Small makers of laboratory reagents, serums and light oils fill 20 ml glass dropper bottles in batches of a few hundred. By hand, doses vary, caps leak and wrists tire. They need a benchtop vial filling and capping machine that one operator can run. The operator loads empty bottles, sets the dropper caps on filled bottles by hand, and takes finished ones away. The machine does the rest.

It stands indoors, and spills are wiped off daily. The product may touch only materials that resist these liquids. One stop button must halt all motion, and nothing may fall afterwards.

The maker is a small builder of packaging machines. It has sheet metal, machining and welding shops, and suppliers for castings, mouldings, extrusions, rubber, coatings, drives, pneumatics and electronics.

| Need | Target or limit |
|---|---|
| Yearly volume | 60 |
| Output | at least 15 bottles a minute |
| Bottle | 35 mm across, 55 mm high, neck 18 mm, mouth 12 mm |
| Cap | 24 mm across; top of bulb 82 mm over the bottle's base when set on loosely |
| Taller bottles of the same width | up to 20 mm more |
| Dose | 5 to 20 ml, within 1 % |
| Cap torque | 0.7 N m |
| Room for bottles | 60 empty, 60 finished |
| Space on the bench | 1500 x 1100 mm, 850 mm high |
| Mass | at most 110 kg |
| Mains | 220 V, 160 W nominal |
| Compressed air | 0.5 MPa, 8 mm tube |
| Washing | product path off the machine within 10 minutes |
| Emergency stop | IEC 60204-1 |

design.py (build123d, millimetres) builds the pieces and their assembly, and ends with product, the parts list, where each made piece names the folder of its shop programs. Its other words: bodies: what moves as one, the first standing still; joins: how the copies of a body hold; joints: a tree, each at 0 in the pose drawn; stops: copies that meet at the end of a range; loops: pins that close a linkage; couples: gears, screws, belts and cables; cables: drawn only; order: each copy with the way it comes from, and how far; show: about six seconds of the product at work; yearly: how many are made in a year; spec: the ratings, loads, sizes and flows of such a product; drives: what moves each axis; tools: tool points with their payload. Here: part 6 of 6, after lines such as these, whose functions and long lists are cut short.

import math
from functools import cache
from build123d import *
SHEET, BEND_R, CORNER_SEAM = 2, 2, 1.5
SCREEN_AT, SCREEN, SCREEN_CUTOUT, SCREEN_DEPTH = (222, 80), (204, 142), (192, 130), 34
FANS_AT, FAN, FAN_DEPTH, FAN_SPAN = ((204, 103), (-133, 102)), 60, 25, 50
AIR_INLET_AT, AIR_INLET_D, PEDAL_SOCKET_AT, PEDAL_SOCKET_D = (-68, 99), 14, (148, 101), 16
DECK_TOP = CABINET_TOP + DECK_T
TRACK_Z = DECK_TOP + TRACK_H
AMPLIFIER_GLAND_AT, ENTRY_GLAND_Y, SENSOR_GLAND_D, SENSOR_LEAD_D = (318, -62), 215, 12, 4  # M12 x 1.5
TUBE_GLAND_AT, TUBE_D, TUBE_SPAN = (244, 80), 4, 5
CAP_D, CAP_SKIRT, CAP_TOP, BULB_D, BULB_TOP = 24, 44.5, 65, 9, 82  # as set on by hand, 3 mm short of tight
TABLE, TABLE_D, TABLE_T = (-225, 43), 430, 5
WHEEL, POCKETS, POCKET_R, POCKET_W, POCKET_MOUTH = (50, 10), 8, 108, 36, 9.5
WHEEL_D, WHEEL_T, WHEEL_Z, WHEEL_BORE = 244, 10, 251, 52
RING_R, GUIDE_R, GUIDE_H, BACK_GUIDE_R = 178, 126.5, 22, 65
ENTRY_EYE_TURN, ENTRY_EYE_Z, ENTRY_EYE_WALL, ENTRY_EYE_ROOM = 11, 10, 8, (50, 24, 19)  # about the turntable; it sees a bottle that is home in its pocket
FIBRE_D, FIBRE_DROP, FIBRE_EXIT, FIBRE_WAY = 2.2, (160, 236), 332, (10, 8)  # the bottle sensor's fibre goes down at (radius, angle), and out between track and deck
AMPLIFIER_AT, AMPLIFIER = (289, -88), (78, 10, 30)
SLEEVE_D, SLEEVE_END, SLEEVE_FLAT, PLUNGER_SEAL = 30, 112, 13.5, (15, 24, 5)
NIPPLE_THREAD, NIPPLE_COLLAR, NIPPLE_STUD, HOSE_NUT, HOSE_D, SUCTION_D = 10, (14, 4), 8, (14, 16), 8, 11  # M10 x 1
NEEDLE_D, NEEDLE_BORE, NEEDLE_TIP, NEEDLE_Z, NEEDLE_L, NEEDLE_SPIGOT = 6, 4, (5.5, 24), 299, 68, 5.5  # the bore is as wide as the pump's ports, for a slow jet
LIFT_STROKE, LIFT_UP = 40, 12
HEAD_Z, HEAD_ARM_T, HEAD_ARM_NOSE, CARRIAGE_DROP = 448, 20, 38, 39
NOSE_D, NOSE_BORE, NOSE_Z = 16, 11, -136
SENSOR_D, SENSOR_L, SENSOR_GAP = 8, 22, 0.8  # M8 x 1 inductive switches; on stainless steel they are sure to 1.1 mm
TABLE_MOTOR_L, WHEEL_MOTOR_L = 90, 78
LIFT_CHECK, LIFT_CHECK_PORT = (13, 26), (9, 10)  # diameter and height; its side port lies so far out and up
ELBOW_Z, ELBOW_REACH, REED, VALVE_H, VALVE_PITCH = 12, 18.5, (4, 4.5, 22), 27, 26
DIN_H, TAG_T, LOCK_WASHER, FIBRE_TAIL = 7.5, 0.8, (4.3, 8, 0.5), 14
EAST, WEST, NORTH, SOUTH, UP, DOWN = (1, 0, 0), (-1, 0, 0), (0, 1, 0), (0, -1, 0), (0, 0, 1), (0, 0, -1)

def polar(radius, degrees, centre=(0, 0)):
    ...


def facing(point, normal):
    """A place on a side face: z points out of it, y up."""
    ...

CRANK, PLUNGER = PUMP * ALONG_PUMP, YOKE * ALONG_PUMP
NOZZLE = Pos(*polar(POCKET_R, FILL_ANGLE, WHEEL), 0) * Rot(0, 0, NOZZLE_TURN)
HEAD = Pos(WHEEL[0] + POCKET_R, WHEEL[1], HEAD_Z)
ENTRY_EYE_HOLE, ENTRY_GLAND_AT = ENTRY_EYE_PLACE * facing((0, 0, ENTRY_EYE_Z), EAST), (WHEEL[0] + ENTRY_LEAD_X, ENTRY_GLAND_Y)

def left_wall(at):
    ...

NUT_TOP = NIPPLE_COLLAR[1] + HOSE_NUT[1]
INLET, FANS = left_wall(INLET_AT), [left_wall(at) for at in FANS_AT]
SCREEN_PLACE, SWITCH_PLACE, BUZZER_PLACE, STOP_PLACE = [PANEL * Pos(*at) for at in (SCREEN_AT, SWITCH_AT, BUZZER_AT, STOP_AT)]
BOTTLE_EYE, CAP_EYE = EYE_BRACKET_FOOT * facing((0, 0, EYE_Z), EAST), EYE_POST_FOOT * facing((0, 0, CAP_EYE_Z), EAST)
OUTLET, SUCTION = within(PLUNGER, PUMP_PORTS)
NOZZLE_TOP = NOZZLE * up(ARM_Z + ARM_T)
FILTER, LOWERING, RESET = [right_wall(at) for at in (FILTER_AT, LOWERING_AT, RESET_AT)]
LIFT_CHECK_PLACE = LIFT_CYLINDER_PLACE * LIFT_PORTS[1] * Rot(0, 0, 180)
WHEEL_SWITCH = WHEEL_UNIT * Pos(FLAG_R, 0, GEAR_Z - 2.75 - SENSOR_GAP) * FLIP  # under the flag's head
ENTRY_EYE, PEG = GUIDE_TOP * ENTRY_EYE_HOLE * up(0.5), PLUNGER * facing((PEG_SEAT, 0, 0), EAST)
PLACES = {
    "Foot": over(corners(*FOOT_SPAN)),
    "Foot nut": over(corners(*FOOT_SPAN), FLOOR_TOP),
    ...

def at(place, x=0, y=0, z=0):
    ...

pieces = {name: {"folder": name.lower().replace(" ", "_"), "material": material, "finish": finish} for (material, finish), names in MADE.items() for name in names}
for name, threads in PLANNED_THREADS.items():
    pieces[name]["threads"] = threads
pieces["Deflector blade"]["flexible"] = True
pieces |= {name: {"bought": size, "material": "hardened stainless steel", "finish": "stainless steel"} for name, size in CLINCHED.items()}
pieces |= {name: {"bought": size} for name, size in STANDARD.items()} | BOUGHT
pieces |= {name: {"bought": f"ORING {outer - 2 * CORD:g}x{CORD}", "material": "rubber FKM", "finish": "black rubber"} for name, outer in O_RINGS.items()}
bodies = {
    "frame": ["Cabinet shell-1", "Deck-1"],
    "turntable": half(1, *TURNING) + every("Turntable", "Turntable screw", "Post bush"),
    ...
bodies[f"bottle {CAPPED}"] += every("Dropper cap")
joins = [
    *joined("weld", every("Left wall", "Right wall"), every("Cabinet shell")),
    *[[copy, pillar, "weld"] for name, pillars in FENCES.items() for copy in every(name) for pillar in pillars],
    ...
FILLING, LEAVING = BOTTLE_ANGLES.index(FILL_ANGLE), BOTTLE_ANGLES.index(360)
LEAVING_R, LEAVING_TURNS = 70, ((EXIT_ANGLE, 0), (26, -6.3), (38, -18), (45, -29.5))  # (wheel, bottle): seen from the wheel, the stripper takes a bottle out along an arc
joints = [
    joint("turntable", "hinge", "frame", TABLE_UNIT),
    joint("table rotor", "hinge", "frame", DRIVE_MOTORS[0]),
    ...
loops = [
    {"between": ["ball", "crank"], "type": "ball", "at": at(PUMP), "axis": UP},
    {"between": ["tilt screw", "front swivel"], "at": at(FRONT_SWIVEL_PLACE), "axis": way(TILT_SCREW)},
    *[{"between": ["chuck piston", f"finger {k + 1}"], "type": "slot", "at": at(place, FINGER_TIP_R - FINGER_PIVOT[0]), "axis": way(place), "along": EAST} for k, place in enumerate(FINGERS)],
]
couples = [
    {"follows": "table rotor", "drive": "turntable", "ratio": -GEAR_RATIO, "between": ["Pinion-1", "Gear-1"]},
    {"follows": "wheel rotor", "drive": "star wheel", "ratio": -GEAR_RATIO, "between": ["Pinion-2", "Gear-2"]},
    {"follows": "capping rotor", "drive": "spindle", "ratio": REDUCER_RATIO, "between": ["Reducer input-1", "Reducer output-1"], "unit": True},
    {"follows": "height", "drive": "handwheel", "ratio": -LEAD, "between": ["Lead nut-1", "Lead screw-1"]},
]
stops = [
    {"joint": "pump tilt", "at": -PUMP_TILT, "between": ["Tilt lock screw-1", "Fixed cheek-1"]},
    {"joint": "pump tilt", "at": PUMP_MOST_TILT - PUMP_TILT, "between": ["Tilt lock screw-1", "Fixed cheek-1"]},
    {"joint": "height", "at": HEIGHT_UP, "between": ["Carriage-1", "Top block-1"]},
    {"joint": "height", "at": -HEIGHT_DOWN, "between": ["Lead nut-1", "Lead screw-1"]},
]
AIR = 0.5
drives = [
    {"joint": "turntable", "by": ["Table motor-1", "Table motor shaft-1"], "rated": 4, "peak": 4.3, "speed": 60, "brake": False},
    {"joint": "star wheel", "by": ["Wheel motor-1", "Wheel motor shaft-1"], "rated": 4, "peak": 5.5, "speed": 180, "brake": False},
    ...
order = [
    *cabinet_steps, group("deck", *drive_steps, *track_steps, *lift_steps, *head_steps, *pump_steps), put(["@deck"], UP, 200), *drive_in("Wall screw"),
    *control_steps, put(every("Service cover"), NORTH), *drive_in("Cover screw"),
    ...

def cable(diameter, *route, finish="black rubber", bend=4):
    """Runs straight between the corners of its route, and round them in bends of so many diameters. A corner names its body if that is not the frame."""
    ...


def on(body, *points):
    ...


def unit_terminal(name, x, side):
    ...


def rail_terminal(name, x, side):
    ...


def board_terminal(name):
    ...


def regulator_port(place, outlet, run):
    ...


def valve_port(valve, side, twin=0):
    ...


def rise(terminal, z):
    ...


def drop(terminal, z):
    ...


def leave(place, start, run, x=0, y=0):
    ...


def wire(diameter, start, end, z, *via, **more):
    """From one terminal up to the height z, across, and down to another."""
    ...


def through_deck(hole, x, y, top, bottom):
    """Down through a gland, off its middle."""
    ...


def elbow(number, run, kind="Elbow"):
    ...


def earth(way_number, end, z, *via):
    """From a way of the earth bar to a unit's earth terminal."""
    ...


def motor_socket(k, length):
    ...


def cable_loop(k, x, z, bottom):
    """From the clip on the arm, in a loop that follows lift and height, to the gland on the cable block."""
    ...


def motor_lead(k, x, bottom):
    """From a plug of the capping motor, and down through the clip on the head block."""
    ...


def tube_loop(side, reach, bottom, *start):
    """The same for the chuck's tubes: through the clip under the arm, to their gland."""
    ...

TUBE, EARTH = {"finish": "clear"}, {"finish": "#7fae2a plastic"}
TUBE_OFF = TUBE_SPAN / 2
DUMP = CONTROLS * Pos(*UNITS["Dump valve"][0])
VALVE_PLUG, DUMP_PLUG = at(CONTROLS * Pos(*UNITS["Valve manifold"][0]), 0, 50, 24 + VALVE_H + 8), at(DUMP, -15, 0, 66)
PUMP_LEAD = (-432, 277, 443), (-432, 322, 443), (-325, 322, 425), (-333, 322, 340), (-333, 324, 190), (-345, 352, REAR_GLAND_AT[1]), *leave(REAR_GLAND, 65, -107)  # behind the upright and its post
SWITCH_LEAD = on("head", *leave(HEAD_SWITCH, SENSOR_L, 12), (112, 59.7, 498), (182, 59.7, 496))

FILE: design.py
# Rails:
#   220 V, 0.7 A in work and 3 A at most (fuse 4 A): inlet, mains switch, filter, breaker; from there to the power supply, and through two poles of the stop relay to both servo drives.
#   24 V, 6.5 A, power supply: through the stop relay's third pole to table drive (1.5 A) and wheel drive (2 A), and by the terminal row to the IO board (fuse 2.5 A).
#   24 V, 1.1 A, IO board: PLC, screen, fans (one blows in, one out), sensors, buzzer and safety relay.
#   24 V, 0.5 A, through a contact of the safety relay and back to the IO board: the common of all five valve coils.
#   Earth, 1.5 mm2: inlet to its own stud on the floor; from the floor's second stud to the earth bar, which bonds the control plate, and from there to filter, power supply,
#   both servo drives and the deck.
#   Air, 0.5 MPa: inlet, filter regulator, dump valve, manifold; to the lift's lowering side through the lowering regulator. Both regulators are set and read from outside.
# Loads, each on a cable of its own:
#   table motor and its Hall sensors: table drive; wheel motor and its encoder: wheel drive; pump servo and its encoder: pump drive;
#   capping servo, and its encoder: capping drive. Each servo cable has an earth core. No motor has a brake. The PLC commands the four drives.
#   The pump homes on its encoder's index.
#   Two home switches, the entry sensor, two reed switches, the fibre amplifiers (both on one cable) and the pedal: inputs of the PLC, by way of the IO board.
#   The wheel steps only with the head up and a bottle home in the entry pocket; to run the wheel empty, the table stops first. The PLC counts a tray full, and stops.
#   When the entry pocket stays empty for 0.8 s, the table runs back for 1 s and forward for 4, which breaks an arch at the lane's mouth.
#   Lift (two coils), clamp, chuck and dump valves, and the buzzer: outputs of the PLC, by way of the IO board's diodes.
#   On the IO board each kind of plug has one pin-out, so that a swapped lead does no harm.
# Stop button: its two contacts are the two channels of the safety relay, which drops the stop relay (all four drives) and the valves' 24 V, and tells the PLC.
#   It pulls in again only on the reset button, whose circuit runs through the stop relay's mirror contact; work then starts from the screen.
#   With its coils off, the lift's valve vents the lowering side and the pilot of the check valve, which shuts the rod side: the head cannot drop, and can be lifted by hand.
cables = [
    # mains and earth
    cable(6, *leave(INLET, -24, -10, 0, 5), (-402, -29, 107), *leave(SWITCH_PLACE, -40, -14, -5)[::-1]),
    cable(6, *leave(SWITCH_PLACE, -40, -29, 5), *drop(unit_terminal("Mains filter", -16, 1), 100)),
    wire(6, unit_terminal("Mains filter", 16, -1), rail_terminal("Breaker", -12, -1), 112, (-56, 4)),
    wire(5, rail_terminal("Breaker", -4, -1), unit_terminal("Power supply", -48, -1), 106, (-20, 10)),
    wire(5, rail_terminal("Breaker", 12, 1), rail_terminal("Stop relay", 16, 1), 115),
    wire(5, rail_terminal("Stop relay", -16, 1), unit_terminal("Pump drive", 52, -1), 122, (-79, 131)),
    wire(5, rail_terminal("Stop relay", 8, 1), unit_terminal("Capping drive", -60, -1), 113, (2, 119)),
    cable(3, *leave(INLET, -24, -22, 0, 12), (-404, -30, 45), *[at(PLACES["Earth tag"][0], x, 0, 2) for x in (50, 16)], **EARTH),
    cable(3, *[at(PLACES["Earth tag"][1], x, 0, 2) for x in (16, 36)], (-391, 75, 52), *drop(unit_terminal("Earth bar", -24, 1), 63), **EARTH),
    cable(3, *rise(unit_terminal("Earth bar", -16, 1), 70), *[at(PLACES["Earth tag"][2], x, 0, 2) for x in (50, 16)], **EARTH),
    earth(-1, unit_terminal("Mains filter", 0, -1), 77),
    earth(0, unit_terminal("Pump drive", -28, -1), 89),
    earth(2, unit_terminal("Power supply", -64, 1), 77, (-293, 103)),
    earth(3, unit_terminal("Capping drive", -52, -1), 94, (94, 150)),
    # 24 V
    wire(4, unit_terminal("Power supply", 64, -1), rail_terminal("Terminal row", -20, -1), 84, (161, -29)),
    wire(4, rail_terminal("Terminal row", -20, 1), board_terminal("24 V"), 104, (173, 118)),
    wire(4, unit_terminal("Power supply", 56, -1), rail_terminal("Stop relay", 16, -1), 110, (-73, 19)),
    wire(4, rail_terminal("Stop relay", -8, 1), unit_terminal("Table drive", 36, -1), 109, (-61, 128)),
    wire(4, rail_terminal("Stop relay", 0, 1), unit_terminal("Wheel drive", 44, -1), 109),
    wire(6, board_terminal("PLC"), rail_terminal("PLC", -56, 1), 125),
    cable(4, *rise(board_terminal("Screen"), 120), *leave(SCREEN_PLACE, -SCREEN_DEPTH, -10, -20, 20)[::-1]),
    cable(4, *rise(rail_terminal("PLC", 72, 1), 124), *leave(SCREEN_PLACE, -SCREEN_DEPTH, -10, 0, 30)[::-1]),
    cable(3, *rise(board_terminal("Fan 1"), 75), *leave(FANS[0], -SHEET - FAN_DEPTH, -10, 0, 5)[::-1]),
    cable(3, *rise(board_terminal("Fan 2"), 76), *leave(FANS[1], 2 - SHEET - FAN_DEPTH, -24, 0, -12)[::-1]),
    cable(3, *rise(board_terminal("Buzzer"), 77), (224, -40, 173), *leave(BUZZER_PLACE, -40, -10)[::-1]),
    cable(3, *leave(left_wall(PEDAL_SOCKET_AT), -10, -10), *drop(board_terminal("Pedal"), 86)),
    wire(5, board_terminal("Valves"), VALVE_PLUG, 113),
    wire(3, board_terminal("Dump"), DUMP_PLUG, 113),
    # emergency stop
    cable(5, *leave(STOP_PLACE, -47, -10), (-9, 168, 159), *drop(rail_terminal("Safety relay", -8, 1), 122)),
    cable(3, *leave(RESET, -40, -10), *drop(rail_terminal("Safety relay", 0, 1), 142)),
    wire(4, board_terminal("Stop"), rail_terminal("Safety relay", 8, 1), 119),
    wire(4, rail_terminal("Safety relay", -8, -1), rail_terminal("Stop relay", -8, -1), 139),
    wire(3, rail_terminal("Safety relay", 8, -1), rail_terminal("PLC", -72, -1), 116),
    # the PLC's commands
    wire(3, rail_terminal("PLC", -72, 1), unit_terminal("Table drive", 28, 1), 101),
    wire(3, rail_terminal("PLC", -64, 1), unit_terminal("Wheel drive", 28, -1), 101),
    wire(3, rail_terminal("PLC", -48, 1), unit_terminal("Pump drive", 60, -1), 105, (33, 127)),
    wire(3, rail_terminal("PLC", 8, 1), unit_terminal("Capping drive", -28, -1), 101),
    # motors and sensors
    cable(5, *rise(unit_terminal("Table drive", -20, 1), 83), (-190, 22, 89), *motor_socket(0, TABLE_MOTOR_L)),
    cable(5, *rise(unit_terminal("Wheel drive", 28, 1), 109), (1, 35, 137), *motor_socket(1, WHEEL_MOTOR_L)),
    cable(7, *PUMP_LEAD, (-315, 253, 108), *drop(unit_terminal("Pump drive", -12, 1), 90)),
    cable(4, *leave(ENTRY_EYE, SENSOR_L, 24), *through_deck(ENTRY_GLAND_AT, 0, 0, TRACK_Z + ENTRY_EYE_Z, 170), *drop(board_terminal("Entry"), 67), bend=3.2),
    cable(3, *leave(WHEEL_SWITCH, SENSOR_L, 11), *drop(board_terminal("Wheel home"), 125)),
    cable(2.5, *leave(PLACES["Reed switch"][0], REED[1], 24), *drop(board_terminal("Lift up"), 80)),
    cable(2.5, *leave(PLACES["Reed switch"][1], REED[1], 30), (234, -53, 143), *drop(board_terminal("Lift down"), 116)),
    cable(5, *motor_lead(0, 2.5, 166), (265, 97, 147), *drop(unit_terminal("Capping drive", 36, 1), 91)),
    cable(5, *motor_lead(1, -2.5, 166), (265, 124, 157), *drop(unit_terminal("Capping drive", 52, 1), 89)),
    cable(3, *SWITCH_LEAD, *cable_loop(2, 0, 3.4, 170), (279, 60, 155), *drop(board_terminal("Spindle home"), 82)),
    cable(4, *leave(PLACES["Fibre amplifier"][0] * facing((0, 0, 17), SOUTH), AMPLIFIER[0] / 2, 20), (348, -62, 239), *through_deck(AMPLIFIER_GLAND_AT, 0, 0, 239, 170), (229, -46, 159), *drop(board_terminal("Fibres"), 118), bend=3.2),
    cable(4, *leave(CAP_EYE, FIBRE_TAIL, 38), (198, -136, 240), (176, -124, 208), (205, -104, 208), *leave(PLACES["Fibre amplifier"][0] * facing((0, 0, 17), NORTH), AMPLIFIER[0] / 2, 20)[::-1], bend=5),
    cable(FIBRE_D, *leave(BOTTLE_EYE, FIBRE_TAIL, 22), *through_deck(polar(*FIBRE_DROP, WHEEL), 0, 0, 268, DECK_TOP + 2), (*polar(RING_R + FIBRE_WAY[0], FIBRE_EXIT, WHEEL), DECK_TOP + 2), *leave(PLACES["Fibre amplifier"][1] * facing((0, 0, 17), NORTH), AMPLIFIER[0] / 2, 16)[::-1], bend=5),
    # air
    cable(8, *leave(left_wall(AIR_INLET_AT), -18, -10), (47, -118, 102), *regulator_port(FILTER, 0, 10)[::-1], **TUBE, bend=3.5),
    cable(8, *regulator_port(FILTER, 1, 16), *leave(DUMP * Pos(12, 0), 40, 21)[::-1], **TUBE, bend=3.5),
    cable(8, *leave(DUMP * facing((12, 0, 22), NORTH), 15, 28), (408, 133, 55), (408, 188, 49), (361, 188, 49), **TUBE, bend=3.5),
    cable(4, *rise(valve_port(1, -1, -1), 104), *regulator_port(LOWERING, 0, 10)[::-1], **TUBE),
    cable(4, *rise(valve_port(1, -1, 1), 99), *leave(LIFT_CHECK_PLACE, LIFT_CHECK[1], 14)[::-1], **TUBE),
    cable(4, *regulator_port(LOWERING, 1, 10), (339, -24, 174), *elbow(3, 10)[::-1], **TUBE),
    cable(4, *rise(valve_port(1, 1), 116), *elbow(1, 15, "Throttle")[::-1], **TUBE),
    cable(4, *elbow(1, 38), *through_deck(TUBE_GLAND_AT, -TUBE_OFF, -TUBE_OFF, 262, 170), *drop(valve_port(0, 1), 100), **TUBE),
    cable(4, *elbow(2, 16), *through_deck(TUBE_GLAND_AT, TUBE_OFF, -TUBE_OFF, 276, 170), *drop(valve_port(0, -1), 119), **TUBE),
    cable(4, *tube_loop(1, 46, 170, *elbow(2, 22, "Throttle"), (224, -30.5, 441.7)), *drop(valve_port(-1, 1), 148), **TUBE),
    cable(4, *tube_loop(-1, 20, 170, *elbow(4, 14), (220, -22.5, 428)), *drop(valve_port(-1, -1), 130), **TUBE),
    # the product's hoses
    cable(HOSE_D, *on("pump head", at(OUTLET, z=NUT_TOP - 2)), at(OUTLET, z=85), (-135, 135, 574), (-64, 22, 590), *leave(NOZZLE_TOP, NUT_TOP - 2, 120)[::-1], **TUBE, bend=14),
    cable(SUCTION_D, *on("pump head", at(SUCTION, z=NUT_TOP - 2)), at(SUCTION, z=80), (-250, 288, 250), (-256, 330, 200), **TUBE),
]

ON_CAP, GRIP = TRACK_Z + CAP_TOP - HEAD_Z - NOSE_Z, 1.8  # the nose rises as the fingers close, and the head sinks by as much
show = [
    {"move": {"lift": LIFT_UP, "turntable": -15}, "seconds": 0.4},
    *[{"move": {"star wheel": wheel, f"bottle {LEAVING + 1}.turn": bottle, "turntable": -15 - wheel}, "seconds": 0.3, "steady": True} for wheel, bottle in LEAVING_TURNS],
    {"move": {"bottle clamp": 7.5, "lift": ON_CAP, "crank": 360, "turntable": -90}, "seconds": 0.8},
    {"move": {"chuck": GRIP, "lift": ON_CAP - GRIP, "crank": 720, "turntable": -110}, "seconds": 0.5},
    {"move": {"spindle": -720, "crank": 1800, "turntable": -175}, "seconds": 1.6},
    {"move": {"chuck": 0, "lift": ON_CAP, "crank": 2160, "turntable": -195}, "seconds": 0.5},
    {"move": {"bottle clamp": 0, "lift": LIFT_UP, "turntable": -225}, "seconds": 0.8},
]

# The plunger's flat opens the inlet while it draws, and the outlet while it delivers.
CHAMBER = at(PLUNGER, z=SLEEVE_END - 0.5)
flows = [
    {"of": "water", "bar": 1, "in": at(SUCTION, z=NUT_TOP - 3), "out": CHAMBER, "open": {"crank": 90}, "shut": {"crank": 270}, "bore": 2},
    {"of": "water", "bar": 2, "in": CHAMBER, "out": at(OUTLET, z=NUT_TOP - 3), "open": {"crank": 270}, "shut": {"crank": 90}, "bore": 2},
    {"of": "water", "bar": 2, "in": at(NOZZLE_TOP, z=NUT_TOP - 3), "out": at(NOZZLE, z=NEEDLE_Z + 1), "bore": 2},
    {"of": "air", "bar": 10 * AIR, "in": at(left_wall(AIR_INLET_AT), z=12), "out": at(left_wall(AIR_INLET_AT), z=-16), "bore": 4},
]

product = {
    "name": "Benchtop vial filling and capping machine",
    "yearly": 60,
    "pieces": pieces,
    "bodies": bodies,
    "joins": joins,
    "joints": joints,
    "loops": loops,
    "couples": couples,
    "stops": stops,
    "drives": drives,
    "tools": [
        {"on": "Chuck nose-1", "at": at(HEAD, z=NOSE_Z), "payload_kg": 0.1},
        {"on": "Star wheel-1", "at": at(HEAD, z=WHEEL_Z - HEAD_Z), "payload_kg": 0.5},
        {"on": "Turntable-1", "at": [*polar(TABLE_D / 3, 180, TABLE), TRACK_Z], "payload_kg": 3.6},  # a hundred empty bottles
    ],
    "cables": cables,
    "order": order,
    "show": show,
    "spec": {"grams": 97000, "volts": 220, "watts": 160, "flows": flows},
}
